**Background**

Packing and assembly plants lift parts of up to 10 kg between conveyors, fixtures and cartons by hand. They want a floor-mounted six-axis industrial robot arm that serves a whole cell from one spot. We are a medium-sized machine builder with our own machining, painting and assembly. We buy from iron and aluminium foundries, die casters, forges, sheet-metal and welding shops, plastic and rubber moulders, gear cutters, platers, electronics assemblers and drive suppliers.

**Goals**

- Payload 10 kg; reach 2,000 mm from the vertical axis to the wrist centre.
- Load moments at the wrist: 22 N m about axes 4 and 5, 9.8 N m about axis 6.
- Slewing at least 150° each way. Speed at least 120°/s on axes 1 to 3 and 200°/s on axes 4 to 6.
- Repeatability ±0.1 mm at the tool.
- Two-shift duty.
- Forearm and wrist pass through an opening 250 mm wide.
- The arm holds its load when power fails, and knows its position after two weeks without supply.

**Constraints**

- 300 robots a year; works cost below 14,000 dollars without cabinet.
- Mass at most 260 kg, for the customers' cranes.
- Floor plate: four M16 anchors on a 308 mm square, and two 12 mm dowels.
- Tool interface: ISO 9409-1-50-4-M6.
- The control cabinet stands apart, with six 200 V servo drives and 24 V. Its cables arrive behind the arm.
- Body IP54, wrist IP67.
- If axis 1, 2 or 3 overruns its range at full speed and load, no main structural part may break.

---

**1. What 10 kg at 2 m asks of the joints**

The load moment of 22 N m puts the payload's centre 22 / 98 = 0.224 m from axis 5, which is 86 mm ahead of the tool face. With the arm stretched level, I estimate 30 kg of upper arm, 28 of elbow, 7 of forearm and 12 of wrist. About axis 2 that gives (30 × 0.35 + 28 × 0.80 + 7 × 1.20 + 12 × 1.70 + 10 × 2.05) × 9.81 = 810 N m. Axis 3 sees about 280 N m. For two-shift duty both must stay below the rated torque, not the peak.

The links are 170 mm forward to axis 2, 760 mm to axis 3, then 145 mm up and 1,060 mm along to the wrist centre: 170 + 760 + √(145² + 1,060²) = 2,000 mm.

**2. Motor 3 rides on the elbow**

A parallel link could keep motor 3 at the shoulder. The motor and reducer weigh 12.8 kg, so carrying them costs axis 2 only 12.8 × 9.81 × 0.76 = 95 N m. The link would add rods and bearings and block the reach backwards, so it loses. Axis 2 needs no balancer either, since its drive holds the 810 N m.

**3. Twelve cables up the middle of axis 1**

A motor in line with axis 1 would be simplest, but the cables would then go round outside. At a radius of 0.3 m, 334° of travel takes up 1.75 m of loop. Instead motor 1 stands in the turret and drives a hollow reducer through a 26:74 gear pair. A fixed tube of 53 mm bore carries the cables, which twist between two clamps. The eight that go on to the elbow run in outer loops of 28 mm conduit at axes 2 and 3. The wrist's four cables twist inside the forearm.

**4. Six drives, need against supply**

Rated torque is the motor's times the ratio at 80% (70% through strain wave units), or the reducer's if lower.

| Axis | Motor, ratio | Need at rest | Rated / peak | Speed |
|---|---|---|---|---|
| 1 | 1.5 kW, 104.6 | inertia only | 600 / 1,800 N m | 135°/s, limited by its drive |
| 2 | 2 kW, 121 | 810 N m | 920 / 2,500 N m | 135°/s |
| 3 | 1 kW, 105 | 280 N m | 400 / 1,030 N m | 169°/s |
| 4 | 400 W, 83.3 | 22 + about 2 N m of the bent wrist's weight | 74 / 216 N m | 280°/s |
| 5 | 200 W, 75 | 22 + about 2 N m of its own weight | 25 / 56 N m | 240°/s |
| 6 | 200 W, 50 | 9.8 N m | 16 / 34 N m | 520°/s |

Axes 1 to 3 get cycloidal reducers with their own main bearings. Axes 4 to 6 get strain wave units with crossed rollers. On axis 4 these carry about 235 N m at rest and allow 580. Axis 3's peak torque would make that about 235 / 280 × 1,030 = 860 N m, so a limit on acceleration must be worked out.

Fifteen M10 bolts on a 124 mm circle hold the arm to reducer 2. At 48 kN each and a friction of 0.12 they hold 15 × 48,000 × 0.12 × 0.062 = 5,400 N m, twice the peak.

**5. A wrist that fits through 250 mm**

Motors 5 and 6 could sit at the elbow and drive through nested shafts, which means long tubes and more bearings. In the fork they add only about 21 N m to axis 3. They lie across it, 160 and 230 mm behind the wrist centre, with a belt under each side cover. The wrist is 197 mm wide over the covers. Belt 6 turns a shaft on axis 5, and mitre gears take the drive round the corner. Axis 6 therefore moves when axis 5 does, and the controller corrects it.

**6. Iron up to the elbow, aluminium beyond**

Base, turret and upper arm are ductile iron. Halfway up, the arm is roughly a 137 × 118 mm box with 8 mm walls. With the arm level, the payload's mean moment along it is 98 N × 1.66 m = 163 N m. That tilts its end by 163 N m × 0.76 m / (170 GPa × 1.02 × 10⁻⁵ m⁴) = 0.07 mrad, or 0.11 mm at the tool, 1.6 m from the arm's middle. Aluminium with the same walls would give over 0.2 mm. Beyond axis 3 weight counts more, so the housings are A356.

**7. Crashes bend a pin**

A rigid stop would pass the blow to castings and reducers. Each of the first three axes instead meets an unhardened pin under a polyurethane cap, 2.5° outside its range. At the 169°/s that motor 1 allows, the arm would carry about ½ × 147 kg m² × (2.95 rad/s)² = 640 J, so the drive limits axis 1 to 135°/s, or 410 J. The 25 mm pin takes up about 660 J while it bends 35°. A bent pin is drawn out and renewed; the turret's rim has a notch to pass it.

**8. Position without supply**

Each motor has an absolute encoder and a spring brake. A lithium cell in the base feeds the encoders 0.3 mA, so two weeks take 0.1 Ah. A 0.33 F capacitor, not in the model yet, is to bridge a cell change: 0.33 × 0.6 V / 0.3 mA = 11 minutes. The cell and its board come out on a small lid.

**9. Making 300 a year within the cost**

- **Large housings, forearm and covers:** sand castings, machined on their seats. Die-casting tools would not pay back at this number, and weldments would need jigs and more machining. Casting asks for draft, 3 mm of stock on machined faces, and chills or risers at heavy places such as the stop blocks.
- **Upper arm:** both reducer seats are cut in one holding, so that axes 2 and 3 are parallel.
- **Shafts, hubs, rings and the cable tube:** turned from bar or tube.
- **Gear pair of axis 1:** hobbed, hardened and ground, for low backlash.
- **Plates, discs and gaskets:** laser cut.
- **Repeats that save cost:** one side cover for both sides, one motor plate three times, one cable bush five times.
- **Bought:** motors, reducers, belts, motor pulleys, mitre gears, bearings, seals and connectors.

**10. Assembly and service**

1. Fit reducer 1 and its gear under the turret. Set the turret on the base, bolt it from below and fit the cable tube.
2. Lower motor 1 through the turret's opening. Fit reducer 2, motor 2 and the upper arm.
3. Build the elbow on the bench with drives 3 and 4, and bolt it to the arm.
4. Screw on the forearm tube, then the finished wrist. Plug in motors 5 and 6 through hand holes under the side covers.
5. Close the covers, fit the connectors, grease, and set each axis to zero with gauge pins.

Axes 1 to 3 have grease nipples and plugged outlets. The wrist's cables part at a plug in the elbow, so that belt 4 can be changed.

**11. Check against the brief**

- **Payload and reach:** 2,000 mm is met; 10 kg isn't shown yet. Axis 2 has 12% of its rated torque in hand, or about 6% if the links come out a tenth heavier than estimated, so the 810 N m must be summed again from the finished links.
- **Wrist moments:** met on axes 4 and 6, 74 and 16 N m rated. Axis 5, rated 25, has only about 1 N m left after the wrist's own weight, and stays open until that weight is worked out.
- **Slewing and speed:** met, ±167°; at least 135°/s and 240°/s.
- **Repeatability:** to be tested. The 0.12 mm gear backlash of axis 1 alone is 0.12 / 74 / 36.75 × 2,000 = 0.09 mm at full reach.
- **Two-shift duty:** loads at rest are below rated torque; life must be worked out, then tested. The base's cables twist 167° in about 0.38 m, or 440° per metre, and must be rated for it.
- **250 mm opening:** met, 197 mm.
- **Holding without power:** to be tested. Brake 2 must hold at least 810 / 121 = 6.7 N m.
- **Position after two weeks:** to be tested with the chosen cell.
- **Mass:** met. The working estimate is 210 kg; a sum over the finished pieces comes nearer 234 kg.
- **Floor plate and tool flange:** met, 308 mm square and two 12 mm dowels; four M6 on a 50 mm circle.
- **Cabinet:** met, two connectors at the back of the base.
- **IP54 and IP67:** to be tested. The well of motor 1 is open at the top and drained, so that motor relies on its own sealing. The wrist's neck joint, reducer 5's joints with fork and wrist body, and reducer 6's joints with nose and tool flange have no seal in the model and need one.
- **Overrun:** missed on axes 2 and 3, to be tested on axis 1. At 169°/s axis 1 would have no sure margin: its pin takes up 660 J against the arm's 640 J, and the spinning rotor and gears add to that. Its drive therefore limits axis 1 to 135°/s, which leaves the arm 640 × (135 / 169)² = 410 J and makes long swings slower. The overrun test must show that the pin's other 250 J cover the rotor, the gears and a drive that still pushes at peak torque, which alone adds about 1,800 N m × 22 mm / 199 mm = 200 J; if not, the speed limit must fall. Axis 2 has no sure margin either: stretched out at 135°/s, the arm carries about ½ × 108 kg m² × (2.36 rad/s)² = 300 J about it. Its pin takes up 390 J, which leaves 90 J for the rotor, the sinking weight and the drive. At peak torque the drive alone adds about 2,500 N m × 10 mm / 135 mm = 185 J, a miss: this pin must grow. Axis 3 carries about ½ × 29 kg m² × (2.95 rad/s)² = 126 J, which bends its 290 N m pin 25° before rotor and drive count. At peak torque the drive adds about 1,030 N m × 5.6 mm / 107 mm = 54 J, or 11° more, but the relief round the pin leaves room for only about 27°: a miss, so pin and relief must grow. In a full-speed backward crash of axis 3 the rear cover may touch a stop cap, so it must be cut back there. The stops can't be moved; a smaller working space is set in the controller. That limit isn't safety-rated and protects nobody, so the fence must always enclose the full reach of arm, tool and load, which costs floor space. The manual must say so.
- **Cost:** not costed; quotes must be summed against the 14,000 dollars before release. Sand patterns, shared pieces and catalogue drives serve it.

I hold back the release until axes 1, 2 and 3 have passed their overrun tests at the speeds in section 4.

design.py (build123d, millimetres) builds the pieces and their assembly, and ends with product, the parts list, where each made piece names the folder of its shop programs. Its other words: bodies: what moves as one, the first standing still; joins: how the copies of a body hold; joints: a tree, each at 0 in the pose drawn; stops: copies that meet at the end of a range; couples: gears, screws, belts and cables; cables: drawn only; order: each copy with the way it comes from, and how far; show: about six seconds of the product at work; stands: false if it is held, hung or bolted down; mounted: what a wall, door or bench holds; carries: the load of its use; yearly: how many are made in a year; spec: the ratings, loads, sizes and flows of such a product; drives: what moves each axis; tools: tool points with their payload. Part 1 of 5:

FILE: design.py
"""Six-axis industrial robot, 10 kg payload, 2,000 mm reach. x is forward, z is up; the upper arm is on the -y side."""

import math
from collections import namedtuple
from functools import cache

from build123d import *


# ---------------------------------------------------------------- axes
SHOULDER_X, SHOULDER_Z = 170, 400  # axis 2, from axis 1 and from the floor
ARM_L = 760  # axis 2 to axis 3
ELBOW_RISE = 145  # axis 3 to axis 4
FOREARM_L = 1060  # along axis 4 to the wrist centre
FLANGE_X = 138  # wrist centre to the tool face

STOCK = 3  # left on cast faces that are machined
DRAFT = 1.5
FIT, LARGE_FIT, LARGE_D = 0.04, 0.08, 85  # come off every pilot, up to that diameter and over it
LEAD = 0.5  # lead-in chamfer
RING_LEAD, RING_LEAD_ANGLE = 2, 30  # the longer lead-in of a bore that an O-ring enters
INNER_GRIP, SHAFT_GRIP = 0.03, 0.01  # interference of the inner rings: m5 for the large bearings, k5 for the small ones
SLIDE = 0.02  # every outer ring slides in its seat, H7
PIN_GRIP = 0.02  # interference of a pin in the piece that keeps it
ZERO_D, ZERO_DEPTH = 5, 8  # each axis is at zero when a gauge pin enters a hole in both of its links
PITCH = {3: 0.5, 4: 0.7, 5: 0.8, 6: 1, 8: 1.25, 10: 1.5, 12: 1.75}
PLUG_PITCH = {8: 1, 12: 1.5}  # the fine threads of taper plugs, DIN 906
CLEAR = {3: 3.4, 4: 4.5, 5: 5.5, 6: 6.6, 8: 9, 10: 11, 12: 13.5}
HEAD = {3: 5.5, 4: 7, 5: 8.5, 6: 10, 8: 13, 10: 16, 12: 18}  # ISO 4762
COUNTERBORE = {3: 6.5, 4: 8, 5: 10, 6: 11, 8: 15, 10: 18}

# ---------------------------------------------------------------- bought drives
Motor = namedtuple("Motor", "frame corners notch flange pilot pilot_h pcd screw shaft shaft_l key_w key_l stator brake cap_d cap_l")
MOTOR_1 = Motor(130, 162, 23, 12, 110, 6, 145, 8, 22, 55, 6, 32, 88, 32, 76, 30)
MOTOR_2 = MOTOR_1._replace(stator=116)
MOTOR_3 = MOTOR_1._replace(stator=86)
MOTOR_4 = Motor(60, 80, 10.5, 7, 50, 3, 70, 5, 14, 30, 5, 18, 68, 28, 38, 22)
MOTOR_5 = MOTOR_4._replace(stator=46)  # axes 5 and 6
SHOULDER_PROUD, END_THREAD = 1, 6  # the shoulder of a motor's shaft stands proud of its pilot; a screw in the shaft's end draws the gear against it

# A reducer seats on z = 0 with its flange above. back: the pilot below; front: the body above; out: the output face.
Reducer = namedtuple("Reducer", "od flange pcd count screw back_d back front_d front out_d out out_pcd out_count out_screw ratio")
WAVE_RATIO = 50
REDUCER_1 = Reducer(250, 22, 230, 10, 10, 200, 20, 200, 42, 160, 50, 124, 8, 12, 36.75)
REDUCER_2 = Reducer(222, 18, 203, 16, 8, 184, 28, 176, 42, 150, 47, 124, 16, 10, 121)
REDUCER_3 = Reducer(152, 16, 137, 16, 6, 122, 26, 122, 35, 108, 40, 78, 12, 10, 105)
REDUCER_4 = Reducer(147, 11, 132, 12, 5, 115, 32.5, 115, 21, 97, 25, 72, 12, 5, WAVE_RATIO)  # its own crossed rollers carry the forearm: 580 N m allowed, 3,600 static
REDUCER_5 = Reducer(95, 8, 84, 12, 3, 74, 25.5, 74, 15, 62, 19, 46, 8, 4, WAVE_RATIO)
REDUCER_6 = Reducer(80, 7, 71, 6, 3, 62, 22, 62, 14, 32, 17, 22, 6, 4, WAVE_RATIO)
Hollow = namedtuple("Hollow", "bore shaft end_d end pcd screw")  # a hollow input: its end lies `end` below the seat
INPUT_1 = Hollow(64, 78, 96, 32, 84, 5)
INPUT_4 = Hollow(36, 44, 54, 39.5, 45, 4)
INPUT_5 = Hollow(21, 26, 34, 31.5, 27.5, 3)
WAVE_PROUD, WAVE_PILOT, WAVE_RELIEF = 1, 2.5, 2  # a strain wave unit's hollow shaft stands proud of its output; what it carries has a pilot and a relief
O_RING_CORD, DECK_RING, TUBE_RING_Z = 2, 99, 7  # the rings that keep the grease of axis 1 from the deck's holes
CARRIER_RING, CASE_RING_Z, MOTOR_RING_Z, RING_STRETCH = 55, -8, 3.2, 1.02  # the ring between arm and carrier; where the rings lie on the pilots, and how far they are stretched there
KEY_RISE = {3: 1.2, 5: 2, 6: 2.5}  # DIN 6885: a key of this width stands so far above its shaft

# ---------------------------------------------------------------- base
FOOT, FOOT_H, FOOT_R = 380, 22, 38
ANCHOR, ANCHOR_D, ANCHOR_FACE = 308, 18, 36  # four M16 anchors
DOWELS, EYES = [(-168, -126), (168, 126)], (240, 336)  # two dowels, and four M12 threads for the eye bolts that it is lifted by
DRUM_R, DRUM_FOOT_R, DRUM_TOP, DRUM_WALL = 179, 183, 176, 10
PANEL_X, PANEL_TOP_X, PANEL_HALF = 161, 156, 106  # the flat on the drum's front
DECK_LOW, DECK_TOP, CARRIER_Z, DRAIN_R = 60, 80, 76, 135  # the deck that carries reducer 1
BOX_HALF, BOX_LOW, BOX_TOP, BOX_BACK, BOX_SLOPE, BOX_WALL = 109, 4, 147, -334, 24, 8  # connector housing
PLATE_W, PLATE_H, PLATE_T, GASKET_T = 182, 116, 4, 0.5  # connector plate
WINDOW_W, WINDOW_H = 150, 90
# The stop pins are left unhardened: a crash bends the pin, which is then renewed, and spares castings and reducer.
Stop = namedtuple("Stop", "d length cap_d cap_l")  # the pin, and the polyurethane cap on its end
MAIN_STOP, ELBOW_STOP, CAP_END = Stop(25, 100, 35, 28), Stop(16, 60, 20, 22), 2  # they bend at 1,100 and 290 N m
STOP_X, STOP_FLOOR, STOP_SUNK, STOP_WELL = 199, 120, 46, (30, 64, 12)  # the turret's block meets the cap 2.5 degrees outside the range; bending 35 degrees in its well, it takes up 660 J
STOP_SOCKET_L = STOP_SUNK + 12  # the boss under the well
OUTLET_1_Z, OUTLET_1_R = 68, 38  # the old grease leaves from under reducer 1
CLAMP_X, CLAMP_BORE, CLAMP_LUG, CLAMP_T = -150, 30, 30, 2  # the harness is clamped under the deck
BASE_EARTH = (-128, -58)  # x, y of the earth screw under the deck
CABLE_TUBE_D, CABLE_TUBE_BORE, CABLE_TUBE_FLANGE, CABLE_TUBE_PCD = 60, 53, 90, 77

# ---------------------------------------------------------------- turret
RIM_R, RIM_LOW, RIM_TOP = 188, 178, 206
RIM_NOTCH_R, RIM_NOTCH_DEPTH = 30, 9  # with axis 1 at +90, the base's stop pin and its cap are drawn up through this notch
SKIRT_BLEND = 3  # the chamfer under the rim passes the flat inside the drum
CONE_R, CONE_TOP = 70, 260
TURRET_HALF, TURRET_TOP, TURRET_BACK, TURRET_KNEE, TURRET_WALL = 95, 362, -268, -70, 9
BOSS_R, BOSS_NEAR, BOSS_FAR, SHOULDER_ROOM = 122, -52, 15, 44
CHIN_Y, LIP_Y, CRADLE_R = -108, -113, 119
FAR_FRONT = 62  # where the far wall ends behind motor 2
SKIRT_R, CASE_Z, GEAR_ROOM_TOP, WELL_FLOOR, MOTOR_1_Z = 140, CARRIER_Z + REDUCER_1.out, 182, 194, 212
GEAR_MODULE, PINION_TEETH, GEAR_TEETH, BACKLASH = 2, 26, 74, 0.06
MOTOR_1_X = -GEAR_MODULE * (PINION_TEETH + GEAR_TEETH) / 2
GEAR_Z, GEAR_W, GEAR_BORE = CASE_Z + INPUT_1.end, 14, 72
BEARING_1, BEARING_1_Z, SEAL_1, SEAL_1_Z = (70, 90, 10), 179, (CABLE_TUBE_D, 80, 8), 191  # the centre gear's second bearing, and the seal above it
GEAR_PILOT, GEAR_HOLLOW, GEAR_L = 7, 63, BEARING_1_Z + BEARING_1[2] - GEAR_Z
CURB_TOP, CABLE_TUBE_TOP = 208, 216  # both stand above the well's floor and its drains
PINION_L, PINION_W, PINION_HUB = MOTOR_1.shaft_l - MOTOR_1.pilot_h - SHOULDER_PROUD + 1, 20, 38  # it stands 1 past the shaft, so that the end screw clamps it
WELL_R, MOTOR_PAD = 83, 130  # the opening over motor 1, and the seat of each large motor
BLOCK_HALF, BLOCK_IN, BLOCK_OUT, BLOCK_LOW = 18, 186, 208, 151  # stop block of axis 1
TURRET_BUSH = (-5, 318)  # x, z of the cables' way out
BUSH_D, BUSH_BORE, BUSH_COLLAR, BUSH_L = 44, 40, 52, 10
TURRET_GROMMET, CONDUIT_D, SOCKET_L = 30, 28, 20  # the first closes on the harness; the other grommets grip each cable, and the conduit in a socket
WELL_FRONT, WELL_CLAMP_Z = 40, 265  # the harness is clamped in the well, where its twist ends
TOP_PANEL_X, TOP_PANEL, TOP_PANEL_Z = -163, (150, 156, 12), 357.5  # the sunk panel round the opening
STOP_2_R, STOP_2_ANGLE, STOP_2_Y, PAD_2_Y = 135, 65, -71, -88  # the arm's pin, from axis 2, and the y of its end and of the two pads that it meets
RANGE_1, RANGE_2, OVERRUN = (-167, 167), (-65, 115), 2.5  # the stops stand so many degrees outside each range
ZERO_1, ZERO_2, ZERO_2_Y = (174, 263), 205, -107  # radius and angle of the zero hole of axis 1; angle and y of that of axis 2

# ---------------------------------------------------------------- upper arm, from axis 2
# z, half width and y of the inner face, half width and y of the outer edges, y of the crown, radius of the outer edges
ARM_ROWS = [(0, 87, -116, 77, -224, -246, 30), (130, 86, -116, 75, -225, -246, 28), (280, 80, -108, 69, -220, -238, 22),
            (430, 73, -99, 64, -210, -225, 17), (590, 68, -94, 60, -202, -215, 13), (ARM_L, 66, -93, 59, -197, -208, 12)]
ARM_WALL, ARM_HOLLOW_TOP = 7, ARM_L - 82
Hub = namedtuple("Hub", "r face seat floor rim recess")  # y of the inner face, the carrier's seat, the disc's floor and the rim
SHOULDER_HUB = Hub(89, -96, BOSS_NEAR - REDUCER_2.out, -121, -131, 148)
REDUCER_3_Y = -38
ELBOW_HUB = Hub(68, -75, REDUCER_3_Y - REDUCER_3.out, -95, -103, 104)
DISC_T = 3
ARM_BUSHES = [(250, -108), (425, -98)]  # z and y of the cables' ways in and out; the upper one lies 52 outside the circle that the elbow sweeps
ARM_EARTH = (205, -105)  # z and y of the earth screw
BUFFERS_3, BUFFER_3_Y = [(52, -93), (24, -86)], -91  # x, z from axis 3 of the buffers for the way down and for the way up
STOP_PIN_SUNK, STOP_RELIEF = 40, (24, 8)  # the pin inside each, and the room in which it bends
STOP_3_Y = BUFFER_3_Y + ELBOW_STOP.length - STOP_PIN_SUNK
CARRIER_DOWEL, FLANGE_DOWEL = (8, 20), (6, 16)  # they clock the arm on its carriers and the tube at its flanges
DIAMOND_LAND, DIAMOND_ANGLE = 1.6, 30  # the carriers' dowels have diamond heads, since the pilot alone centres the arm

# ---------------------------------------------------------------- elbow, from axis 4 above axis 3
ELBOW_BACK, ELBOW_FRONT, ELBOW_HALF, ELBOW_TOP, PAD_TOP, ELBOW_WALL = -82, 75, 68, 121, 125, 8
BULGE_R, BULGE_FRONT, BULGE_TOP = 82, 0, 43
BACK_HALF, BACK_UP, BACK_DOWN, BACK_T = 88, 103, 97, 17  # flange of the rear cover
COVER_ROWS = [(0, 0), (14, 2), (28, 9), (40, 22), (48, 42), (51, 62)]  # rear cover: depth, and how far it has drawn in
COVER_WALL = 4
COLLAR_R, COLLAR_BLEND = 75, 14
MARK_PAD_FRONT, MARK_PAD_Y, ZERO_4_X = 118, -86, 112  # the pad that carries the zero hole of axis 4
ELBOW_BOSS_R, MOTOR_3_Y = 81, 66
REDUCER_4_X, LEDGE_X, ELBOW_ROOM_FRONT, ELBOW_GREASE_ROOM = 94, 34, 64, 32
RANGE_3, STOP_BLOCK_Y, ZERO_3, ZERO_3_Y = (-150, 80), -87, 42, -81.5  # both blocks reach this y; angle and y of the zero hole in the front one
REAR_BLOCK_R, REAR_BLOCK_SPAN, BLOCK_WEB_X = 116, 22, 60  # the rear block runs into the back's flange and the bulge, and a web ties the front one to the boss
EAR_X, EAR_Z = -80, -45 - ELBOW_RISE  # the screw of the conduit's clamp behind motor 3
WRIST_PLUG_D, WRIST_PLUG_L, WRIST_PLUG_Y = 28, 56, 12  # the wrist's cables part at a plug inside the elbow
ELBOW_BUSH = (-36, 0)  # x, z of the cables' way in
TUBE_X = 136

# ---------------------------------------------------------------- forearm tube, from its rear face
NECK_X = -315  # the fork's rear face, from the wrist centre
TUBE_L = FOREARM_L + NECK_X - TUBE_X
TUBE_REAR_R, TUBE_ROOT_R, TUBE_WAIST_R, TUBE_FRONT_R, TUBE_WALL = 73, 55, 45, 59, 5.5
TUBE_ROOT_X, TUBE_WAIST_X = 112, 520
TUBE_REAR_SPIGOT, TUBE_FRONT_SPIGOT, SPIGOT_L = 92, 74, 5
POCKET_TURN = -10  # the screw pockets stand so far off the level
Pocket = namedtuple("Pocket", "wall floor width screws")  # flange left under the heads, radius of the floor, screws (out, aside)
REAR_POCKET = Pocket(18, 56, 42, [(62, -11), (62, 11)])
FRONT_POCKET = Pocket(22, 45.5, 30, [(51, 0)])

# ---------------------------------------------------------------- wrist, from the wrist centre
# x, half width, half height and fullness of the fork's body
FORK_ROWS = [(-318, 58, 58, 2), (-291, 59, 59, 2.1), (-264, 64, 62, 2.6), (-237, 67, 65, 3.1), (-210, 68, 66, 3.4),
             (-183, 68, 66, 3.5), (-156, 68, 66, 3.5), (-129, 68, 65, 3.5), (-102, 68, 63, 3.5)]
FORK_WALL, THROAT_X = 6, -115
CHEEK_R, CHEEK_IN, CHEEK_OUT, CHEEK_BACK = 63, 52, 72, -295
BELT_FLOOR, BELT_ROOM = 60, 45  # y of the floor of each belt room, and its half height
# y above the land, how far the outline has drawn in, and where it ends at the back
SIDE_COVER_ROWS = [(0, 2, -293), (8, 3.5, -280), (15.5, 8, -256), (21, 15, -226), (24.5, 25, -198), (26, 40, -176)]
NEAR_BOSS_Y, FAR_BOSS_Y, FORK_BOSS_R = -36, 42, 55
HAND_HOLES = [(-235.5, 61, 72), (-157.5, 61, 80)]  # x, length and height of the holes under the covers at the plugs of motors 6 and 5
MARK_PAD_TOP, MARK_PAD_5_Y, ZERO_5_Y = 70, -61, -20  # a gauge with two pins joins the fork's pad to the wrist
REDUCER_5_Y, BEARING_5_Y, MOTOR_6_Y = -51, 50, 46
SEAL_5, SEAL_5_Y, BEVEL_SEAL = (80, 90, 5), 44, (20, 28, 4)  # one keeps water from the trunnion's bearing, the other the mitre gears' grease from belt 6
WRIST_NEAR, WRIST_FAR, WRIST_HUB_R = REDUCER_5_Y + REDUCER_5.out - WAVE_PILOT, 40, 53
BARREL_BACK, BARREL_FRONT, BARREL_R, BARREL_HALF = 66, 93, 56, 50
REDUCER_6_X, NOSE_R, NOSE_FRONT, RING_T = 81, 40.5, 121, 4
TRUNNION_SPIGOT, TRUNNION_PCD = 56, 68
MITRE_MODULE, MITRE_TEETH, MITRE_BACK, MITRE_BORE = 1.5, 20, 28, 10
TOOL_D, TOOL_T, TOOL_RECESS, TOOL_PCD, TOOL_HUB = 63, 12, 31.5, 50, 40  # ISO 9409-1-50-4-M6

# ---------------------------------------------------------------- belts, HTD 5M, 9 wide
BELT_PITCH, BELT_W, SMALL_TEETH = 5, 9, 24
BELT_LAND, BELT_BACK, GROOVE_W, GROOVE_DEPTH, PULLEY_FACE = 0.57, 1.17, 3.2, 2.2, 11
PULLEY_HUB_L, PULLEY_FLANGE = 8, 1.5
BELT_4, BELT_5, BELT_6 = (55, 40), (94, 36), (116, SMALL_TEETH)  # teeth of the belt and of the driven pulley
MOTOR_PLATE_L, MOTOR_PLATE_W, MOTOR_PLATE_T = 64, 88, 5
MOTOR_PLATE_SLOTS = [(-12, 38), (12, 38), (0, -38)]
PULLEY_PILOT, PULLEY_WEB, BELT_6_Y = 3.5, 4.5, 71


def pitch_r(teeth):
    return teeth * BELT_PITCH / (2 * math.pi)


def belt_centres(teeth, driven):
    """Distance between the axes at which a belt lies taut."""
    step, c = pitch_r(driven) - pitch_r(SMALL_TEETH), 100
    for _ in range(20):
        a = math.asin(step / c)
        c = (teeth * BELT_PITCH - math.pi * (pitch_r(driven) + pitch_r(SMALL_TEETH)) - 2 * a * step) / (2 * math.cos(a))
    return c


MOTOR_4_Z, MOTOR_5_X, MOTOR_6_X = belt_centres(*BELT_4), -belt_centres(*BELT_5), -belt_centres(*BELT_6)

# ================================================================ faces and machined features
X, Y, Z = Vector(1, 0, 0), Vector(0, 1, 0), Vector(0, 0, 1)
ON_FLOOR = (Align.CENTER, Align.CENTER, Align.MIN)
CENTRE = [(0, 0)]


def face(origin, out, x_dir=None):
    """A face through origin that looks toward out. Its x is the product's x, or z where it looks along x."""
    return Plane(origin, x_dir or (Z if abs(out.X) > 0.9 else X), out)


def shaft_r(d):
    return (d - (LARGE_FIT if d > LARGE_D else FIT)) / 2


def polar(r, angle):
    return r * math.cos(math.radians(angle)), r * math.sin(math.radians(angle))


def ring(pcd, count, start=0.0):
    return [polar(pcd / 2, start + 360 * k / count) for k in range(count)]


def corners(a, b):
    return [(a / 2, b / 2), (-a / 2, b / 2), (-a / 2, -b / 2), (a / 2, -b / 2)]


def pocket_screws(pocket, way=1):
    """The screws of one end of the tube, on a face whose x is z and that looks forward (1) or back (-1)."""
    turned = [Vector(out, aside).rotate(Axis.Z, 90 + POCKET_TURN + 60 * k) for k in range(6) for out, aside in pocket.screws]
    return [(p.X, way * p.Y) for p in turned]


def flange_dowel(pocket, way=1):
    """The dowel between two of those pockets, on the same face."""
    u, v = polar(pocket.screws[0][0], POCKET_TURN)
    return [(u, way * v)]


# Each feature lies on a face, at points of that face.
Facing = namedtuple("Facing", "face at d over")  # a round flat, cleared up to `over` above the face
Recess = namedtuple("Recess", "face at size over")  # a flat with round corners (length, width, radius), cleared likewise
Bore = namedtuple("Bore", "face at d depth ring_lead", defaults=[0])  # a seat with a lead-in, a long one for an O-ring
Drilled = namedtuple("Drilled", "face at d depth through", defaults=[True])  # through a wall of that depth, or blind
Reamed = namedtuple("Reamed", "face at d depth through", defaults=[True])
Tapped = namedtuple("Tapped", "face at d depth through plug", defaults=[False, False])
Counterbored = namedtuple("Counterbored", "face at screw depth sink over", defaults=[0])
Countersunk = namedtuple("Countersunk", "face at screw depth")


def pitch_of(thread):
    return (PLUG_PITCH if thread.plug else PITCH)[thread.d]


def tap_drill(thread):
    return round((thread.d - pitch_of(thread)) * 20) / 20


def lead_in(bore):
    """Width and depth of the chamfer at a bore's mouth."""
    return (bore.ring_lead * math.tan(math.radians(RING_LEAD_ANGLE)), bore.ring_lead) if bore.ring_lead else (LEAD, LEAD)


def radial(x, y, z, r, angle):
    """A face that looks away from an axis along y, at this radius and angle from +x toward +z."""
    out = X.rotate(Axis.Y, -angle)
    return Plane(Vector(x, y, z) + out * r, Y, out)


def stop_angle(stop, r, y):
    """From a buffer's middle to the root of the cast face that it meets at this y, seen from their axis."""
    return math.degrees(math.asin((stop.cap_d / 2 + y * math.tan(math.radians(DRAFT))) / r))


def output_holes(r):
    """The threads of a reducer's output. On reducers 2 and 3 a dowel takes the place at the top."""
    if r in (REDUCER_2, REDUCER_3):
        return ring(r.out_pcd, r.out_count, 90)[1:]
    return ring(r.out_pcd, r.out_count, 22.5 if r == REDUCER_1 else 0)


def case_holes(r):
    return ring(r.pcd, r.count, 0 if r == REDUCER_6 else 180 / r.count)


def hollow_of(cut):
    """Half the section of what a feature takes away, as (radius, height over its face)."""
    if isinstance(cut, Facing):
        return [(cut.d / 2, cut.over), (cut.d / 2, 0)]
    if isinstance(cut, Bore):
        wide, deep = lead_in(cut)
        return [(cut.d / 2 + wide, 0), (cut.d / 2, -deep), (cut.d / 2, -cut.depth)]
    if isinstance(cut, Counterbored):
        head, shank = COUNTERBORE[cut.screw] / 2, CLEAR[cut.screw] / 2
        return [(head, cut.over), (head, -cut.sink), (shank, -cut.sink), (shank, -cut.depth)]
    if isinstance(cut, Countersunk):
        head, shank = 1.15 * cut.screw, CLEAR[cut.screw] / 2
        return [(head, 0), (shank, shank - head), (shank, -cut.depth)]
    if isinstance(cut, Tapped) and not cut.through:
        r, floor = tap_drill(cut) / 2, -cut.depth - 3 * pitch_of(cut)
        return [(cut.d / 2, 0), (cut.d / 2, -cut.depth), (r, -cut.depth), (r, floor), (0, floor - 0.6 * r)]
    if isinstance(cut, (Drilled, Reamed)) and not cut.through:
        return [(cut.d / 2, 0), (cut.d / 2, -cut.depth), (0, -cut.depth - 0.3 * cut.d)]
    return [(cut.d / 2, 0), (cut.d / 2, -cut.depth)]


def turned(outline, plane=Plane.XY):
    """The solid that an outline of (radius, height) sweeps about the plane's normal."""
    with BuildPart() as part:
        with BuildSketch(Plane(plane.origin, plane.x_dir, -plane.y_dir)):
            Polygon(*outline, align=None)
        revolve(axis=Axis(plane.origin, plane.z_dir))
    return part.part


def solid_round(side, plane=Plane.XY):
    """The same for an outline that closes on the axis."""
    return turned([(0, side[0][1]), *side, *([(0, side[-1][1])] if side[-1][0] else [])], plane)


def cutter(cut):
    if isinstance(cut, Recess):
        with BuildPart() as block:
            with BuildSketch():
                RectangleRounded(*cut.size)
            extrude(amount=cut.over)
        return block.part
    return solid_round(hollow_of(cut))


def machine(cuts):
    """Takes the features out of the piece that is being built."""
    for cut in cuts.values():
        tool = cutter(cut)
        add([tool.moved(cut.face.location * Pos(*point)) for point in cut.at], mode=Mode.SUBTRACT)


def drawn_along_y(outline, near, far):
    """An outline on the plane y = 0, drawn out to both sides with draft."""
    with BuildPart() as part:
        for way, depth in ((-Y, -near), (Y, far)):
            if depth:
                for region in outline.faces():
                    add(Solid.extrude_taper(region if region.normal_at().dot(way) > 0 else -region, way * depth, DRAFT))
    return part.part


def side_outline(points, radii=None):
    """A polygon of (x, z) on the plane y = 0; radii rounds the corners with these numbers."""
    with BuildSketch(Plane.XZ) as outline:
        Polygon(*points, align=None)
        for k, r in (radii or {}).items():
            fillet(outline.vertices().sort_by_distance((*points[k], 0))[0], r)
    return outline.sketch


def oval(plane, half, up, down, fullness):
    """A smooth closed section of four quarters: fullness 2 is an ellipse, 4 is nearly square. The plane's x is up."""
    def point(angle):
        c, s = polar(1, angle)
        r = (abs(c) ** fullness + abs(s) ** fullness) ** (-1 / fullness)
        return plane.from_local_coords((r * c * (up if c > 0 else down), r * s * half))

    def way(angle):
        return (point(angle + 0.01) - point(angle - 0.01)) * 750

    return Wire([Edge.make_spline([point(start + 15 * k) for k in range(7)], [way(start), way(start + 90)], parameters=list(range(7)), scale=False) for start in (45, 135, 225, 315)])


# ================================================================ base
BOX_OUT = Vector(-math.cos(math.radians(BOX_SLOPE)), 0, math.sin(math.radians(BOX_SLOPE)))
BOX_MID = (BOX_TOP + FOOT_H) / 2 - 6


def box_back(z):
    return BOX_BACK + (z - BOX_LOW) * math.tan(math.radians(BOX_SLOPE))


BOX_FACE = Plane((box_back(BOX_MID), 0, BOX_MID), -Y, BOX_OUT).offset(-2)
PLATE_SCREWS = corners(PLATE_W - 16, PLATE_H - 16) + [(0, PLATE_H / 2 - 6.5), (0, 6.5 - PLATE_H / 2)]
DECK_UNDER = face((0, 0, DECK_LOW), -Z)
STOP_1_FACE = face((-STOP_X, 0, STOP_FLOOR), Z)
OUTLET_1_FACE = face((0, DRUM_FOOT_R - 1, OUTLET_1_Z), Y)
BASE_CUTS = {
    "sole": Facing(face((0, 0, 0), -Z), CENTRE, 1.6 * FOOT, STOCK),
    "sole drain": Recess(face((0, DRUM_R, 4), -Z), CENTRE, (20, 50, 8.5), 4),
    "deck underside": Facing(DECK_UNDER, CENTRE, 156, STOCK),
    "cable tube seat": Bore(DECK_UNDER, CENTRE, CABLE_TUBE_D + 2, CARRIER_Z - DECK_LOW, RING_LEAD),
    "cable tube threads": Tapped(DECK_UNDER, ring(CABLE_TUBE_PCD, 4, 45), 5, 9),
    "drains": Drilled(face((0, 0, DECK_TOP - 4), Z), ring(2 * DRAIN_R, 4, 45), 7, DECK_TOP - DECK_LOW - 8),
    "clamp face": Facing(DECK_UNDER, [(CLAMP_X, -CLAMP_LUG)], 24, STOCK),
    "clamp thread": Tapped(DECK_UNDER, [(CLAMP_X, -CLAMP_LUG)], 5, 9.5),
    "earth face": Facing(DECK_UNDER, [(BASE_EARTH[0], -BASE_EARTH[1])], 24, STOCK),
    "earth thread": Tapped(DECK_UNDER, [(BASE_EARTH[0], -BASE_EARTH[1])], 5, 9),
    "rim": Facing(face((0, 0, DRUM_TOP), Z), CENTRE, 2 * DRUM_FOOT_R + 10, STOCK),
    "deck": Facing(face((0, 0, DECK_TOP), Z), CENTRE, 190, STOCK),
    "carrier seat": Bore(face((0, 0, DECK_TOP), Z), CENTRE, REDUCER_1.out_d, DECK_TOP - CARRIER_Z),
    "carrier bolts": Drilled(DECK_UNDER, output_holes(REDUCER_1), CLEAR[12], CARRIER_Z - DECK_LOW),
    "anchor faces": Facing(face((0, 0, FOOT_H - 2), Z), corners(ANCHOR, ANCHOR), ANCHOR_FACE, 2),
    "anchors": Drilled(face((0, 0, FOOT_H), Z), corners(ANCHOR, ANCHOR), ANCHOR_D, FOOT_H),
    "dowels": Reamed(face((0, 0, FOOT_H), Z), DOWELS, 12, FOOT_H),
    "datum notch": Drilled(face((0, 0, FOOT_H), Z), [(FOOT / 2 - 1, 0)], 8, FOOT_H),
    "eye threads": Tapped(face((0, 0, FOOT_H), Z), corners(*EYES), 12, FOOT_H, True),
    "stop pin": Reamed(STOP_1_FACE, CENTRE, MAIN_STOP.d - PIN_GRIP, STOP_SUNK, False),
    "zero hole": Reamed(face((0, 0, DRUM_TOP), Z), [polar(*ZERO_1)], ZERO_D, ZERO_DEPTH, False),
    "outlet 1 way": Drilled(OUTLET_1_FACE, CENTRE, 12 - PLUG_PITCH[12], DRUM_FOOT_R - OUTLET_1_R - 4, False),
    "outlet 1": Tapped(OUTLET_1_FACE, CENTRE, 12, 20, plug=True),
    "outlet 1 mouth": Drilled(face((0, OUTLET_1_R, CARRIER_Z), Z), CENTRE, 8, CARRIER_Z - OUTLET_1_Z, False),
    "plate seat": Recess(BOX_FACE, CENTRE, (PLATE_W + 3, PLATE_H + 3, 8.5), STOCK),
    "plate threads": Tapped(BOX_FACE, PLATE_SCREWS, 4, 7),
}


@cache
def base_outside():
    top = DRUM_TOP + STOCK
    with BuildPart() as box:  # connector housing
        for z, half in ((BOX_LOW, BOX_HALF + 0.5), (BOX_TOP, BOX_HALF - 3.5)):
            with BuildSketch(Plane.XY.offset(z)):
                with Locations(((box_back(z) - 120) / 2, 0)):
                    Rectangle(-120 - box_back(z), 2 * half)
        loft(ruled=True)
        fillet([e for e in box.edges() if e.center().Z > BOX_LOW + 1 and e.center().X < -121], 12)
    with BuildPart() as drum:
        add(solid_round([(DRUM_FOOT_R + 4, FOOT_H), (DRUM_FOOT_R + 1, FOOT_H + 1.5), (DRUM_FOOT_R, FOOT_H + 5), (DRUM_R, top)]))
        for z, half, back in ((FOOT_H, PANEL_HALF, 138), (DRUM_TOP - 8, PANEL_HALF - 24, 110)):  # buttresses beside the flat
            with BuildSketch(Plane.XY.offset(z)):
                Polygon((PANEL_X + 3, -half + 3), (PANEL_X + 3, half - 3), (PANEL_X - 40, back), (PANEL_X - 70, back - 8), (PANEL_X - 70, 8 - back), (PANEL_X - 40, -back), align=None)
        loft(ruled=True)
        extrude(side_outline([(PANEL_X, FOOT_H), (FOOT, FOOT_H), (FOOT, top), (PANEL_TOP_X, top)]), FOOT, both=True, mode=Mode.SUBTRACT)
    with BuildPart() as base:
        with BuildSketch(Plane.XY.offset(FOOT_H)):
            RectangleRounded(FOOT - 1.2, FOOT - 1.2, FOOT_R)
        extrude(amount=-FOOT_H - STOCK, taper=-DRAFT)
        add([drum.part, box.part])
        with BuildSketch(STOP_1_FACE):  # the well of the stop pin
            RectangleRounded(*STOP_WELL)
        extrude(amount=BOX_TOP - STOP_FLOOR, taper=-DRAFT, mode=Mode.SUBTRACT)
        add(drum_room(DECK_TOP - 4, top, 4), mode=Mode.SUBTRACT)  # the cup in which reducer 1 stands
        add(solid_round([(104, DECK_TOP - 5), (92, DECK_TOP + STOCK)]))
    return base.part


def drum_room(z0, z1, draft):
    """The room inside the drum between two heights; its floor at z0 has a round corner and is `draft` smaller."""
    r = DRUM_R - DRUM_WALL
    with BuildPart() as room:
        add(solid_round([(r - draft, z0), (r, z1)]))
        extrude(side_outline([(PANEL_TOP_X - DRUM_WALL - draft, z0), (FOOT, z0), (FOOT, z1), (PANEL_TOP_X - DRUM_WALL, z1)]), FOOT, both=True, mode=Mode.SUBTRACT)
        fillet(room.faces().sort_by_distance((0, 0, z0))[0].edges(), 6)
    return room.part


@cache
def base_room():
    """Under the deck and inside the connector housing."""
    low, high, wall = BOX_LOW + BOX_WALL, BOX_TOP - 12, BOX_WALL + 3
    with BuildPart() as room:
        add(drum_room(DECK_LOW + 4, -STOCK, 1))
        add(solid_round([(88, DECK_LOW + 5), (76, DECK_LOW - STOCK)]), mode=Mode.SUBTRACT)
        for point, r in (((CLAMP_X, CLAMP_LUG), 10), (BASE_EARTH, 6)):
            add(solid_round([(r + 1, DECK_LOW + 5), (r, DECK_LOW - STOCK)]).moved(Pos(*point)), mode=Mode.SUBTRACT)
        with Locations((0, DRUM_R / 2 + 36, OUTLET_1_Z)):  # rib round the grease outlet
            Box(22, DRUM_R - 72, 2 * (OUTLET_1_Z - DECK_LOW + STOCK), mode=Mode.SUBTRACT)
        add(solid_round([(CABLE_TUBE_D / 2 - 2, DECK_LOW - 10), (CABLE_TUBE_D / 2 - 2, DECK_TOP + STOCK)]))
        outline = side_outline([(box_back(low) + wall + 3, low), (-DRUM_FOOT_R - 2, low), (-DRUM_FOOT_R - 2, high), (box_back(high) + wall + 3, high)], {0: 4, 2: 4, 3: 4})
        with BuildPart():  # inside the connector housing
            extrude(outline, BOX_HALF - wall, both=True)
            with Locations((-DRUM_FOOT_R + 20, 0, (low + high) / 2)):
                Box(60, 2 * (BOX_HALF - wall), high - low)
            Cylinder(DRUM_FOOT_R - 2, DRUM_TOP, align=ON_FLOOR, mode=Mode.SUBTRACT)
            with BuildSketch(STOP_1_FACE.offset(-BOX_WALL)):  # walls of the stop pin's well, and its socket
                with Locations((BOX_WALL, 0)):
                    RectangleRounded(STOP_WELL[0] + 4 * BOX_WALL, STOP_WELL[1] + 2 * BOX_WALL, STOP_WELL[2] + BOX_WALL)
            extrude(amount=BOX_TOP - STOP_FLOOR, mode=Mode.SUBTRACT)
            add(solid_round([(MAIN_STOP.d / 2 + 9, 0), (MAIN_STOP.d / 2 + 9, -STOP_SOCKET_L)], STOP_1_FACE), mode=Mode.SUBTRACT)
        with BuildSketch(Plane.YZ.offset(-DRUM_FOOT_R - 15)):  # the cables' way through the drum
            with Locations((0, (low + DECK_LOW) / 2 + 1)):
                RectangleRounded(100, DECK_LOW - low - 4, 12)
        extrude(amount=50)
        with BuildSketch(BOX_FACE.offset(STOCK)):
            RectangleRounded(WINDOW_W, WINDOW_H - 4, 10)
        extrude(amount=-21)
    return room.part


def make_base():
    with BuildPart() as base:
        add(base_outside())
        add(base_room(), mode=Mode.SUBTRACT)
        machine(BASE_CUTS)
    return base.part


# ================================================================ turret
CASE_FACE = face((0, 0, CASE_Z), -Z)
MOTOR_1_FACE = face((MOTOR_1_X, 0, MOTOR_1_Z), Z)
REDUCER_2_FACE = face((SHOULDER_X, BOSS_NEAR, SHOULDER_Z), -Y)
MOTOR_2_FACE = face((SHOULDER_X, BOSS_FAR, SHOULDER_Z), Y)
TURRET_BUSH_FACE = face((TURRET_BUSH[0], TURRET_HALF - 2, TURRET_BUSH[1]), Y)
GREASE_1_FACE = face((-RIM_R, 0, RIM_LOW + 6), -X)
WELL_CLAMP_FACE = Plane((CLAMP_BORE / 2 + CLAMP_T, CLAMP_LUG, WELL_CLAMP_Z), -Z, -X)
BEARING_1_FACE = face((0, 0, GEAR_ROOM_TOP - 2), -Z)
# Axis 2 ends where the arm's buffer meets a pad. The rear pad's top runs with the turret's slope, and carries the conduit's clamp.
PAD_2_ANGLES = [STOP_2_ANGLE - end + side * (OVERRUN + stop_angle(MAIN_STOP, STOP_2_R, STOP_2_Y)) for end, side in zip(RANGE_2, (1, -1))]
PAD_2_IN, PAD_2_OUT, PAD_2_L, SLOPE_UP = 116, 152, 30, X.rotate(Axis.Y, -39)
PAD_2_TIP = radial(SHOULDER_X, 0, SHOULDER_Z, PAD_2_OUT, PAD_2_ANGLES[0]).origin
PAD_2_TOP = Plane(PAD_2_TIP - SLOPE_UP * PAD_2_L / 2, SLOPE_UP, SLOPE_UP.cross(Y).rotate(Axis((0, 0, 0), SLOPE_UP), DRAFT))
TURRET_CUTS = {
    "case face": Facing(CASE_FACE, CENTRE, 2 * SKIRT_R + 10, STOCK),
    "case seat": Bore(CASE_FACE, CENTRE, REDUCER_1.back_d, REDUCER_1.back + 3, RING_LEAD),
    "case threads": Tapped(CASE_FACE, case_holes(REDUCER_1), 10, 15.5),
    "bearing face": Facing(BEARING_1_FACE, CENTRE, 110, STOCK),
    "bearing seat": Bore(BEARING_1_FACE, CENTRE, BEARING_1[1] + SLIDE, SEAL_1_Z - BEARING_1_FACE.origin.Z),
    "seal seat": Bore(face((0, 0, SEAL_1_Z), -Z), CENTRE, SEAL_1[1], SEAL_1[2]),
    "curb": Bore(face((0, 0, SEAL_1_Z + SEAL_1[2]), -Z), CENTRE, CABLE_TUBE_D + 1, CURB_TOP - SEAL_1_Z - SEAL_1[2]),
    "motor 1 face": Recess(MOTOR_1_FACE, CENTRE, (MOTOR_PAD, MOTOR_PAD, 25), STOCK),
    "motor 1 seat": Bore(MOTOR_1_FACE, CENTRE, MOTOR_1.pilot, MOTOR_1.pilot_h + 1, RING_LEAD),
    "motor 1 threads": Tapped(MOTOR_1_FACE, ring(MOTOR_1.pcd, 4, 45), 8, 15),
    "reducer 2 face": Facing(REDUCER_2_FACE, CENTRE, REDUCER_2.od + 6, STOCK),
    "reducer 2 seat": Bore(REDUCER_2_FACE, CENTRE, REDUCER_2.back_d, REDUCER_2.back + 2, RING_LEAD),
    "reducer 2 threads": Tapped(REDUCER_2_FACE, case_holes(REDUCER_2), 8, 18),
    "motor 2 face": Recess(MOTOR_2_FACE, CENTRE, (MOTOR_PAD + 6, MOTOR_PAD + 6, 10.5), STOCK),
    "motor 2 seat": Bore(MOTOR_2_FACE, CENTRE, MOTOR_2.pilot, BOSS_FAR - BOSS_NEAR - SHOULDER_ROOM, RING_LEAD),
    "motor 2 threads": Tapped(MOTOR_2_FACE, ring(MOTOR_2.pcd, 4, 45), 8, 16),
    "grease 2": Tapped(MOTOR_2_FACE.offset(-1), [(0, 79)], 6, 22, True),
    "bush face": Facing(TURRET_BUSH_FACE, CENTRE, BUSH_COLLAR + 4, 2),
    "bush seat": Bore(TURRET_BUSH_FACE, CENTRE, BUSH_D, TURRET_WALL),
    "grease 1 way": Drilled(GREASE_1_FACE, CENTRE, 5, 64),
    "grease 1": Tapped(GREASE_1_FACE, CENTRE, 6, 8),
    **{f"well drain {k}": Drilled(Plane((*polar(RIM_R, angle), WELL_FLOOR + 3), Z, X.rotate(Axis.Z, angle)), CENTRE, 8, 26, False) for k, angle in enumerate((60, 120), 1)},
    "well clamp thread": Tapped(WELL_CLAMP_FACE, CENTRE, 5, 9.5),
    "key hole": Drilled(WELL_CLAMP_FACE.offset(245), CENTRE, 12, 35),
    "conduit clamp thread": Tapped(PAD_2_TOP, [(0, -CLAMP_LUG - 10)], 5, 9.5),
    "zero hole 1": Reamed(face((0, 0, RIM_TOP + 8), Z), [polar(*ZERO_1)], ZERO_D, RIM_TOP + 8 - RIM_LOW),
    "zero hole 2": Reamed(radial(SHOULDER_X, ZERO_2_Y, SHOULDER_Z, CRADLE_R + 8, ZERO_2), CENTRE, ZERO_D, 12),
    "top panel": Recess(face((TOP_PANEL_X, 0, TOP_PANEL_Z), Z), CENTRE, TOP_PANEL, TURRET_TOP - TOP_PANEL_Z + 1),
    "holding holes": Drilled(face((0, 0, RIM_TOP + 10), Z), [polar(RIM_R - 11, angle) for angle in (45, 75, 105, 135)], 7, RIM_TOP + 10 - RIM_LOW),  # it is screwed to the mill's plate by these
    "well vent": Drilled(face((-165, -TURRET_HALF, 214), -Y), CENTRE, 14, 14),
}


def turret_outline():
    """From the side: the back leans out over motor 1, and two tangents run to the shoulder's boss."""
    def tangent(point, side):
        way = Vector(*point) - Vector(SHOULDER_X, SHOULDER_Z)
        u, v = polar(BOSS_R, math.degrees(math.atan2(way.Y, way.X) + side * math.acos(BOSS_R / way.length)))
        return SHOULDER_X + u, SHOULDER_Z + v

    heel, back, knee, toe = (-174, RIM_LOW + 8), (TURRET_BACK, TURRET_TOP), (TURRET_KNEE, TURRET_TOP), (140, RIM_LOW + 8)
    crest = polar(BOSS_R, 45)
    with BuildSketch(Plane.XZ) as outline:
        with BuildLine():
            Polyline(tangent(toe, 1), toe, heel, back, knee, tangent(knee, -1))
            ThreePointArc(tangent(knee, -1), (SHOULDER_X + crest[0], SHOULDER_Z + crest[1]), tangent(toe, 1))
        make_face()
        for point, r in ((back, 18), (knee, 50)):
            fillet(outline.vertices().sort_by_distance((*point, 0))[0], r)
    return outline.sketch


def stop_pads():
    """From the side: the rear pad and the front pad of axis 2."""
    def at(r, angle):
        return radial(SHOULDER_X, 0, SHOULDER_Z, r, angle).origin

    rear, front = PAD_2_ANGLES
    return [[at(PAD_2_IN, rear), PAD_2_TIP, PAD_2_TIP - SLOPE_UP * PAD_2_L, at(STOP_2_R + 4, rear + 22), at(PAD_2_IN + 4, rear + 22)],
            [at(PAD_2_IN, front), at(PAD_2_OUT - 8, front), at(PAD_2_OUT - 6, front - 18), at(PAD_2_IN + 6, front - 18)]]


def motor_pad(seat, radius, height):
    with BuildPart() as pad:
        with BuildSketch(seat.offset(-height)):
            RectangleRounded(MOTOR_PAD - 1 + 0.1 * height, MOTOR_PAD - 1 + 0.1 * height, radius + 0.05 * height)
        extrude(amount=height + STOCK, taper=3)
    return pad.part


@cache
def turret_outside():
    left, low, far = SHOULDER_X - CRADLE_R, SHOULDER_Z - CRADLE_R, 400
    with BuildPart() as body:
        add(drawn_along_y(turret_outline(), CHIN_Y, TURRET_HALF))
        with BuildSketch(Plane.XY.offset(RIM_LOW)):  # the near wall sweeps out to the chin
            with BuildLine():
                Polyline((136, CHIN_Y - 1), (136, -far), (-far, -far), (-far, -TURRET_HALF), (-30, -TURRET_HALF))
                TangentArc((-30, -TURRET_HALF), (136, CHIN_Y - 1), tangent=(1, 0))
            make_face()
        extrude(amount=far, mode=Mode.SUBTRACT)
        fillet([e for e in body.edges() if abs(abs(e.center().Y) - TURRET_HALF) < 0.1 and e.center().X < -150 and e.center().Z > RIM_TOP], 10)
        with BuildSketch(face((SHOULDER_X, CHIN_Y + 12, SHOULDER_Z), -Y)):  # lip round the arm's end
            with BuildLine():
                CenterArc((0, 0), CRADLE_R + 2, 197, 76)
            trace(line_width=10)
        extrude(amount=CHIN_Y + 12 - LIP_Y, taper=3)
        cradle = side_outline([(left + 1.5, low + 1.5), (far, low + 1.5), (far, 2 * far), (left + 1.5, 2 * far)], {0: CRADLE_R - 1.5})
        extrude(cradle.moved(Pos(0, BOSS_NEAR - 1, 0)), 80, dir=-Y, taper=-DRAFT, mode=Mode.SUBTRACT)
        behind = side_outline([(FAR_FRONT, 0), (far, 0), (far, 2 * far), (FAR_FRONT, 2 * far)])
        add(Solid.extrude_taper(-behind.face().moved(Pos(0, BOSS_FAR - 1, 0)), Y * 100, -2 * DRAFT), mode=Mode.SUBTRACT)
        for pad in stop_pads():
            add(drawn_along_y(side_outline([(p.X, p.Z) for p in pad]), PAD_2_Y, 0))
        add(solid_round([(REDUCER_2.od / 2 + 2, -4), (REDUCER_2.od / 2 + 1, STOCK)], REDUCER_2_FACE))
        add(motor_pad(MOTOR_2_FACE, 12, 4))
    with BuildPart() as turret:
        add(solid_round([(SKIRT_R - 2, CASE_Z - STOCK), (SKIRT_R, RIM_LOW - SKIRT_BLEND), (SKIRT_R + SKIRT_BLEND, RIM_LOW), (RIM_R - 2, RIM_LOW), (RIM_R, RIM_LOW + 2),
                         (RIM_R, RIM_TOP - 2), (RIM_R - 3, RIM_TOP), (CONE_R, CONE_TOP)]))
        with BuildSketch(Plane.XY.offset(RIM_LOW)):
            with Locations((0, RIM_R - RIM_NOTCH_DEPTH + RIM_NOTCH_R)):
                Circle(RIM_NOTCH_R)
        extrude(amount=CONE_TOP - RIM_LOW, mode=Mode.SUBTRACT)
        add(body.part)
        block = [(BLOCK_IN, BLOCK_LOW), (BLOCK_OUT, BLOCK_LOW), (BLOCK_OUT, 275), (150, 215), (150, RIM_LOW + 3), (BLOCK_IN, RIM_LOW + 3)]
        add(drawn_along_y(side_outline(block, {0: 3, 1: 3}), -BLOCK_HALF, BLOCK_HALF))
        with BuildPart():  # pad for the zero mark of axis 1
            add(turned([(RIM_R - 20, RIM_TOP - 6), (RIM_R - 0.5, RIM_TOP - 6), (RIM_R - 0.5, RIM_TOP + 6), (RIM_R - 20, RIM_TOP + 7)]))
            with BuildSketch(Plane.XY.offset(RIM_LOW)):
                Polygon((-56, -150), (-48, -200), (10, -200), (14, -150), align=None)
            extrude(amount=50, mode=Mode.INTERSECT)
    return turret.part

@cache
def turret_room():
    """The well of motor 1, the gear room under it and the grease room of axis 2."""
    wall, floor, pinion = TURRET_WALL, WELL_FLOOR, GEAR_MODULE * (PINION_TEETH + 2) / 2 + 3
    with BuildPart() as room:
        well = [(-166, floor), (WELL_FRONT, floor), (WELL_FRONT, 438), (TURRET_KNEE + 4, TURRET_TOP - wall - 2), (TURRET_BACK + 18, TURRET_TOP - wall - 2)]
        extrude(side_outline(well, {1: 4, 2: 8, 4: 8}), TURRET_HALF - wall, both=True)
        chin = [(20, floor), (132, floor), (194, 268), (130, 274), (70, 310), (38, 362), (20, 362)]
        extrude(side_outline(chin).moved(Pos(0, BOSS_FAR - wall - 1, 0)), TURRET_HALF + BOSS_FAR - 2 * wall - 3, dir=-Y)
        add(solid_round([(RIM_R - 24, floor), (RIM_R - 20, floor + 4), (RIM_R - 24, RIM_TOP - 1), (CONE_R, CONE_TOP - wall - 2)]))
        add(motor_pad(MOTOR_1_FACE, 25, MOTOR_1_Z - WELL_FLOOR + 2), mode=Mode.SUBTRACT)
        add(solid_round([(SEAL_1[1] / 2 + 12, floor - 1), (SEAL_1[1] / 2 + 7, CURB_TOP)]), mode=Mode.SUBTRACT)
        add(solid_round([(8, 0), (10, WELL_CLAMP_FACE.origin.X - WELL_FRONT - 1)], WELL_CLAMP_FACE), mode=Mode.SUBTRACT)
        add(solid_round([(WELL_R, TURRET_TOP - 66), (WELL_R, TURRET_TOP + 64)]).moved(Pos(MOTOR_1_X, 0)))
        add(solid_round([(REDUCER_1.back_d / 2 - STOCK, CASE_Z - STOCK), (REDUCER_1.back_d / 2 - STOCK, GEAR_ROOM_TOP - 5), (REDUCER_1.back_d / 2 - 8, GEAR_ROOM_TOP),
                         (56, GEAR_ROOM_TOP), (52, GEAR_ROOM_TOP - 2 - STOCK), (SEAL_1[1] / 2 - STOCK, GEAR_ROOM_TOP - 2 - STOCK), (SEAL_1[1] / 2 - STOCK, SEAL_1_Z + SEAL_1[2] - STOCK),
                         (CABLE_TUBE_D / 2 - STOCK, SEAL_1_Z + SEAL_1[2] - STOCK), (CABLE_TUBE_D / 2 - STOCK, CURB_TOP + 1)]))
        add(solid_round([(pinion, -MOTOR_1.shaft_l - 9), (pinion, -8), (MOTOR_1.pilot / 2 - STOCK, -8), (MOTOR_1.pilot / 2 - STOCK, 8)], MOTOR_1_FACE))
        add(solid_round([(REDUCER_2.back_d / 2 - STOCK, STOCK), (REDUCER_2.back_d / 2 - STOCK, 5 - SHOULDER_ROOM), (REDUCER_2.back_d / 2 - 8, -SHOULDER_ROOM),
                         (MOTOR_2.pilot / 2 - STOCK, -SHOULDER_ROOM), (MOTOR_2.pilot / 2 - STOCK, BOSS_NEAR - BOSS_FAR - STOCK)], REDUCER_2_FACE))
        add(solid_round([(BUSH_D / 2 - STOCK, -15), (BUSH_D / 2 - STOCK, 2)], TURRET_BUSH_FACE))
    return room.part


def make_turret():
    with BuildPart() as turret:
        add(turret_outside())
        add(turret_room(), mode=Mode.SUBTRACT)
        machine(TURRET_CUTS)
    return turret.part


# ================================================================ upper arm
def hub_cuts(name, z, hub, reducer, zero):
    """One end of the arm. The old grease leaves by the outlet, which lies behind the disc with the bolts"""
    inner, outer = face((0, hub.face, z), Y), face((0, hub.floor, z), -Y)
    return {
        f"{name} face": Facing(inner, CENTRE, 2 * hub.r + 6, STOCK),
        f"{name} seat": Bore(inner, CENTRE, reducer.out_d, hub.face - hub.seat),
        f"{name} floor": Facing(outer, CENTRE, 0.45 * hub.recess + 18, STOCK),
        f"{name} outlet": Tapped(outer.offset(-2), CENTRE, 8, hub.seat - hub.floor - 4, True, plug=True),
        f"{name} bolts": Counterbored(outer, output_holes(reducer), reducer.out_screw, hub.seat - hub.floor, reducer.out_screw + 0.5),
        f"{name} dowel": Reamed(face((0, hub.seat, z + reducer.out_pcd / 2), Y), CENTRE, CARRIER_DOWEL[0] - PIN_GRIP, CARRIER_DOWEL[1] / 2, False),
        f"{name} disc threads": Tapped(outer, ring(0.45 * hub.recess, 3, 90), 3, 7),
        f"{name} zero hole": Reamed(radial(0, zero[0], z, hub.r, zero[1]), CENTRE, ZERO_D, ZERO_DEPTH, False),
    }


ARM_BUSH_FACES = [face((0, y, z), Y) for z, y in ARM_BUSHES]
ARM_EARTH_FACE = face((0, ARM_EARTH[1], ARM_EARTH[0]), Y, Z)
BUFFER_3_FACES = [face((x, BUFFER_3_Y, ARM_L + z), Y) for x, z in BUFFERS_3]
STOP_2_SUNK = 55
STOP_2_FACE = face(radial(0, STOP_2_Y - MAIN_STOP.length + STOP_2_SUNK, 0, STOP_2_R, STOP_2_ANGLE).origin, Y)  # bending 20 degrees, its pin takes up 390 J
ARM_CUTS = {
    **hub_cuts("shoulder", 0, SHOULDER_HUB, REDUCER_2, (ZERO_2_Y, ZERO_2)),
    **hub_cuts("elbow", ARM_L, ELBOW_HUB, REDUCER_3, (ZERO_3_Y, ZERO_3)),
    **{f"bush face {k}": Facing(at, CENTRE, BUSH_COLLAR + 10, STOCK) for k, at in enumerate(ARM_BUSH_FACES, 1)},
    **{f"bush seat {k}": Bore(at, CENTRE, BUSH_D, 14) for k, at in enumerate(ARM_BUSH_FACES, 1)},
    **{f"stop relief {k}": Facing(at.offset(-STOP_RELIEF[1]), CENTRE, *STOP_RELIEF) for k, at in enumerate(BUFFER_3_FACES, 1)},
    **{f"stop pin {k}": Reamed(at.offset(-STOP_RELIEF[1]), CENTRE, ELBOW_STOP.d - PIN_GRIP, STOP_PIN_SUNK - STOP_RELIEF[1], False) for k, at in enumerate(BUFFER_3_FACES, 1)},
    "shoulder stop pin": Reamed(STOP_2_FACE, CENTRE, MAIN_STOP.d - PIN_GRIP, STOP_2_SUNK, False),
    "earth face": Facing(ARM_EARTH_FACE, CENTRE, 16, STOCK),
    "earth thread": Tapped(ARM_EARTH_FACE, CENTRE, 5, 9),
}


def arm_section(row, wall=0):
    """A trapezium with a crowned outer face; the inner face has a ridge, for draft."""
    z, inner, y_in, outer, y_out, crown, edge = row
    inner, outer, y_in, y_out, crown = inner - wall, outer - wall, y_in - wall, y_out + wall, crown + wall
    with BuildSketch(Plane.XY.offset(z)) as section:
        with BuildLine():
            Polyline((-outer, y_out), (-inner, y_in - 1), (0, y_in + 1), (inner, y_in - 1), (outer, y_out))
            ThreePointArc((outer, y_out), (0, crown), (-outer, y_out))
        make_face()
        fillet([v for v in section.vertices() if v.Y < -150], edge - wall)
        fillet([v for v in section.vertices() if v.Y > -150 and abs(v.X) > 1], 7 - wall / 2)
    return section.sketch.face()


def arm_slants():
    """Both ends are cut away on the outside, down to the rims of the recesses."""
    with BuildSketch(Plane.YZ) as slants:
        Polygon((SHOULDER_HUB.rim, -120), (SHOULDER_HUB.rim, -36), (-260, 90), (-260, -120), align=None)
        fillet(slants.vertices().sort_by_distance((SHOULDER_HUB.rim, -36, 0))[0], 60)
        Polygon((ELBOW_HUB.rim, ARM_L + 90), (-260, ARM_L + 90), (-260, ARM_L - 108), (ELBOW_HUB.rim, ARM_L + 8), align=None)
        fillet(slants.vertices().sort_by_distance((ELBOW_HUB.rim, ARM_L + 8, 0))[0], 30)
    return slants.sketch


@cache
def arm_outside():
    sections = [arm_section(row) for row in ARM_ROWS]
    with BuildPart() as arm:
        loft(sections)
        for section, z, turn in ((sections[0], 0, Y), (sections[-1], ARM_L, -Y)):  # round ends
            add(Solid.revolve(section.split(Plane.YZ), 180, Axis((0, 0, z), turn)))
        for hub, z in ((SHOULDER_HUB, 0), (ELBOW_HUB, ARM_L)):
            reach = hub.rim - hub.face
            add(solid_round([(hub.r, STOCK), (hub.r, 0.6 * reach), (hub.r - 8, reach - 2)], face((0, hub.face, z), Y)))
        extrude(arm_slants(), 120, both=True, mode=Mode.SUBTRACT)
        for at in ARM_BUSH_FACES:
            add(solid_round([(BUSH_COLLAR / 2 + 3, -7), (BUSH_COLLAR / 2 + 2, STOCK)], at))
        add(solid_round([(16.5, -16), (16, 0)], BUFFER_3_FACES[0]))
        add(solid_round([(7, -11), (6, STOCK)], ARM_EARTH_FACE))
    return arm.part


@cache
def arm_room():
    """The hollow of the arm, and the recesses at its ends."""
    rows = [(50, *ARM_ROWS[0][1:]), *ARM_ROWS[1:-1], (ARM_HOLLOW_TOP, *ARM_ROWS[-1][1:])]
    with BuildPart() as hollow:
        loft([arm_section(row, ARM_WALL + 1) for row in rows])
        add(solid_round([(SHOULDER_HUB.recess / 2 + 10, 0), (SHOULDER_HUB.recess / 2 + 10, 300)], face((0, 0, 0), -Y)), mode=Mode.SUBTRACT)
        for at in BUFFER_3_FACES:
            add(solid_round([(17, 0), (17, -STOP_PIN_SUNK - 10)], at), mode=Mode.SUBTRACT)
        add(solid_round([(24, 0), (22, -STOP_2_SUNK - 13)], STOP_2_FACE), mode=Mode.SUBTRACT)
        for at in ARM_BUSH_FACES:
            add(solid_round([(BUSH_D / 2 - STOCK, -20), (BUSH_D / 2 - STOCK, STOCK)], at))
    with BuildPart() as room:
        for hub, z in ((SHOULDER_HUB, 0), (ELBOW_HUB, ARM_L)):
            pad = 0.225 * hub.recess + 6
            add(solid_round([(11, -2), (13, STOCK), (pad, STOCK), (pad + 3, -1), (hub.recess / 2 - 2, -1), (hub.recess / 2, 1), (hub.recess / 2, 130)], face((0, hub.floor, z), -Y)))
            add(solid_round([(18, hub.seat - hub.face - 2), (22, STOCK)], face((0, hub.face, z), Y)))
        for y, width, low in ((ELBOW_HUB.floor - 6, 60, 38), (-215, 101, 74)):  # the elbow's recess opens into a scoop
            with BuildSketch(face((0, y, ARM_L), -Y)):
                with Locations((0, 10 - low / 2)):
                    RectangleRounded(width, low + 20, 28 if width < 80 else 9)
        loft(ruled=True)
        add(hollow.part)
    return room.part


def make_upper_arm():
    with BuildPart() as arm:
        add(arm_outside())
        add(arm_room(), mode=Mode.SUBTRACT)
        machine(ARM_CUTS)
    return arm.part


# ================================================================ elbow housing and its rear cover
BACK_FACE = face((ELBOW_BACK, 0, 0), -X)
REDUCER_3_FACE = face((0, REDUCER_3_Y, -ELBOW_RISE), -Y)
MOTOR_3_FACE = face((0, MOTOR_3_Y, -ELBOW_RISE), Y)
REDUCER_4_FACE = face((REDUCER_4_X, 0, 0), X)
LEDGE_FACE = face((LEDGE_X, 0, MOTOR_4_Z), -X)
ELBOW_BUSH_FACE = face((ELBOW_BUSH[0], BULGE_R, ELBOW_BUSH[1]), Y)
GREASE_3_FACE = face((-MOTOR_PAD / 2 + 1, 30, -ELBOW_RISE), -X)
EAR_FACE = face((EAR_X, MOTOR_3_Y + STOCK, EAR_Z), Y, -Z)
PLUG_CLAMP_FACE = Plane((ELBOW_BUSH[0] + WRIST_PLUG_D / 2 + CLAMP_T, WRIST_PLUG_Y, -CLAMP_LUG), -Y, -X)
# Each block's face is radial, and meets its buffer just outside the range.
BLOCK_3_ANGLES = [math.degrees(math.atan2(z, x)) + end + side * (OVERRUN + stop_angle(ELBOW_STOP, math.hypot(x, z), STOP_3_Y)) for (x, z), end, side in zip(BUFFERS_3, RANGE_3[::-1], (1, -1))]
BACK_SCREWS = [(44, 71), (-38, 74), (-38, -74), (44, -71)]  # the cover fits one way up only
PADS = corners(ELBOW_FRONT - ELBOW_BACK - 25, 2 * ELBOW_HALF - 25)
PAD_FACE = face(((ELBOW_FRONT + ELBOW_BACK) / 2, 0, PAD_TOP), Z)
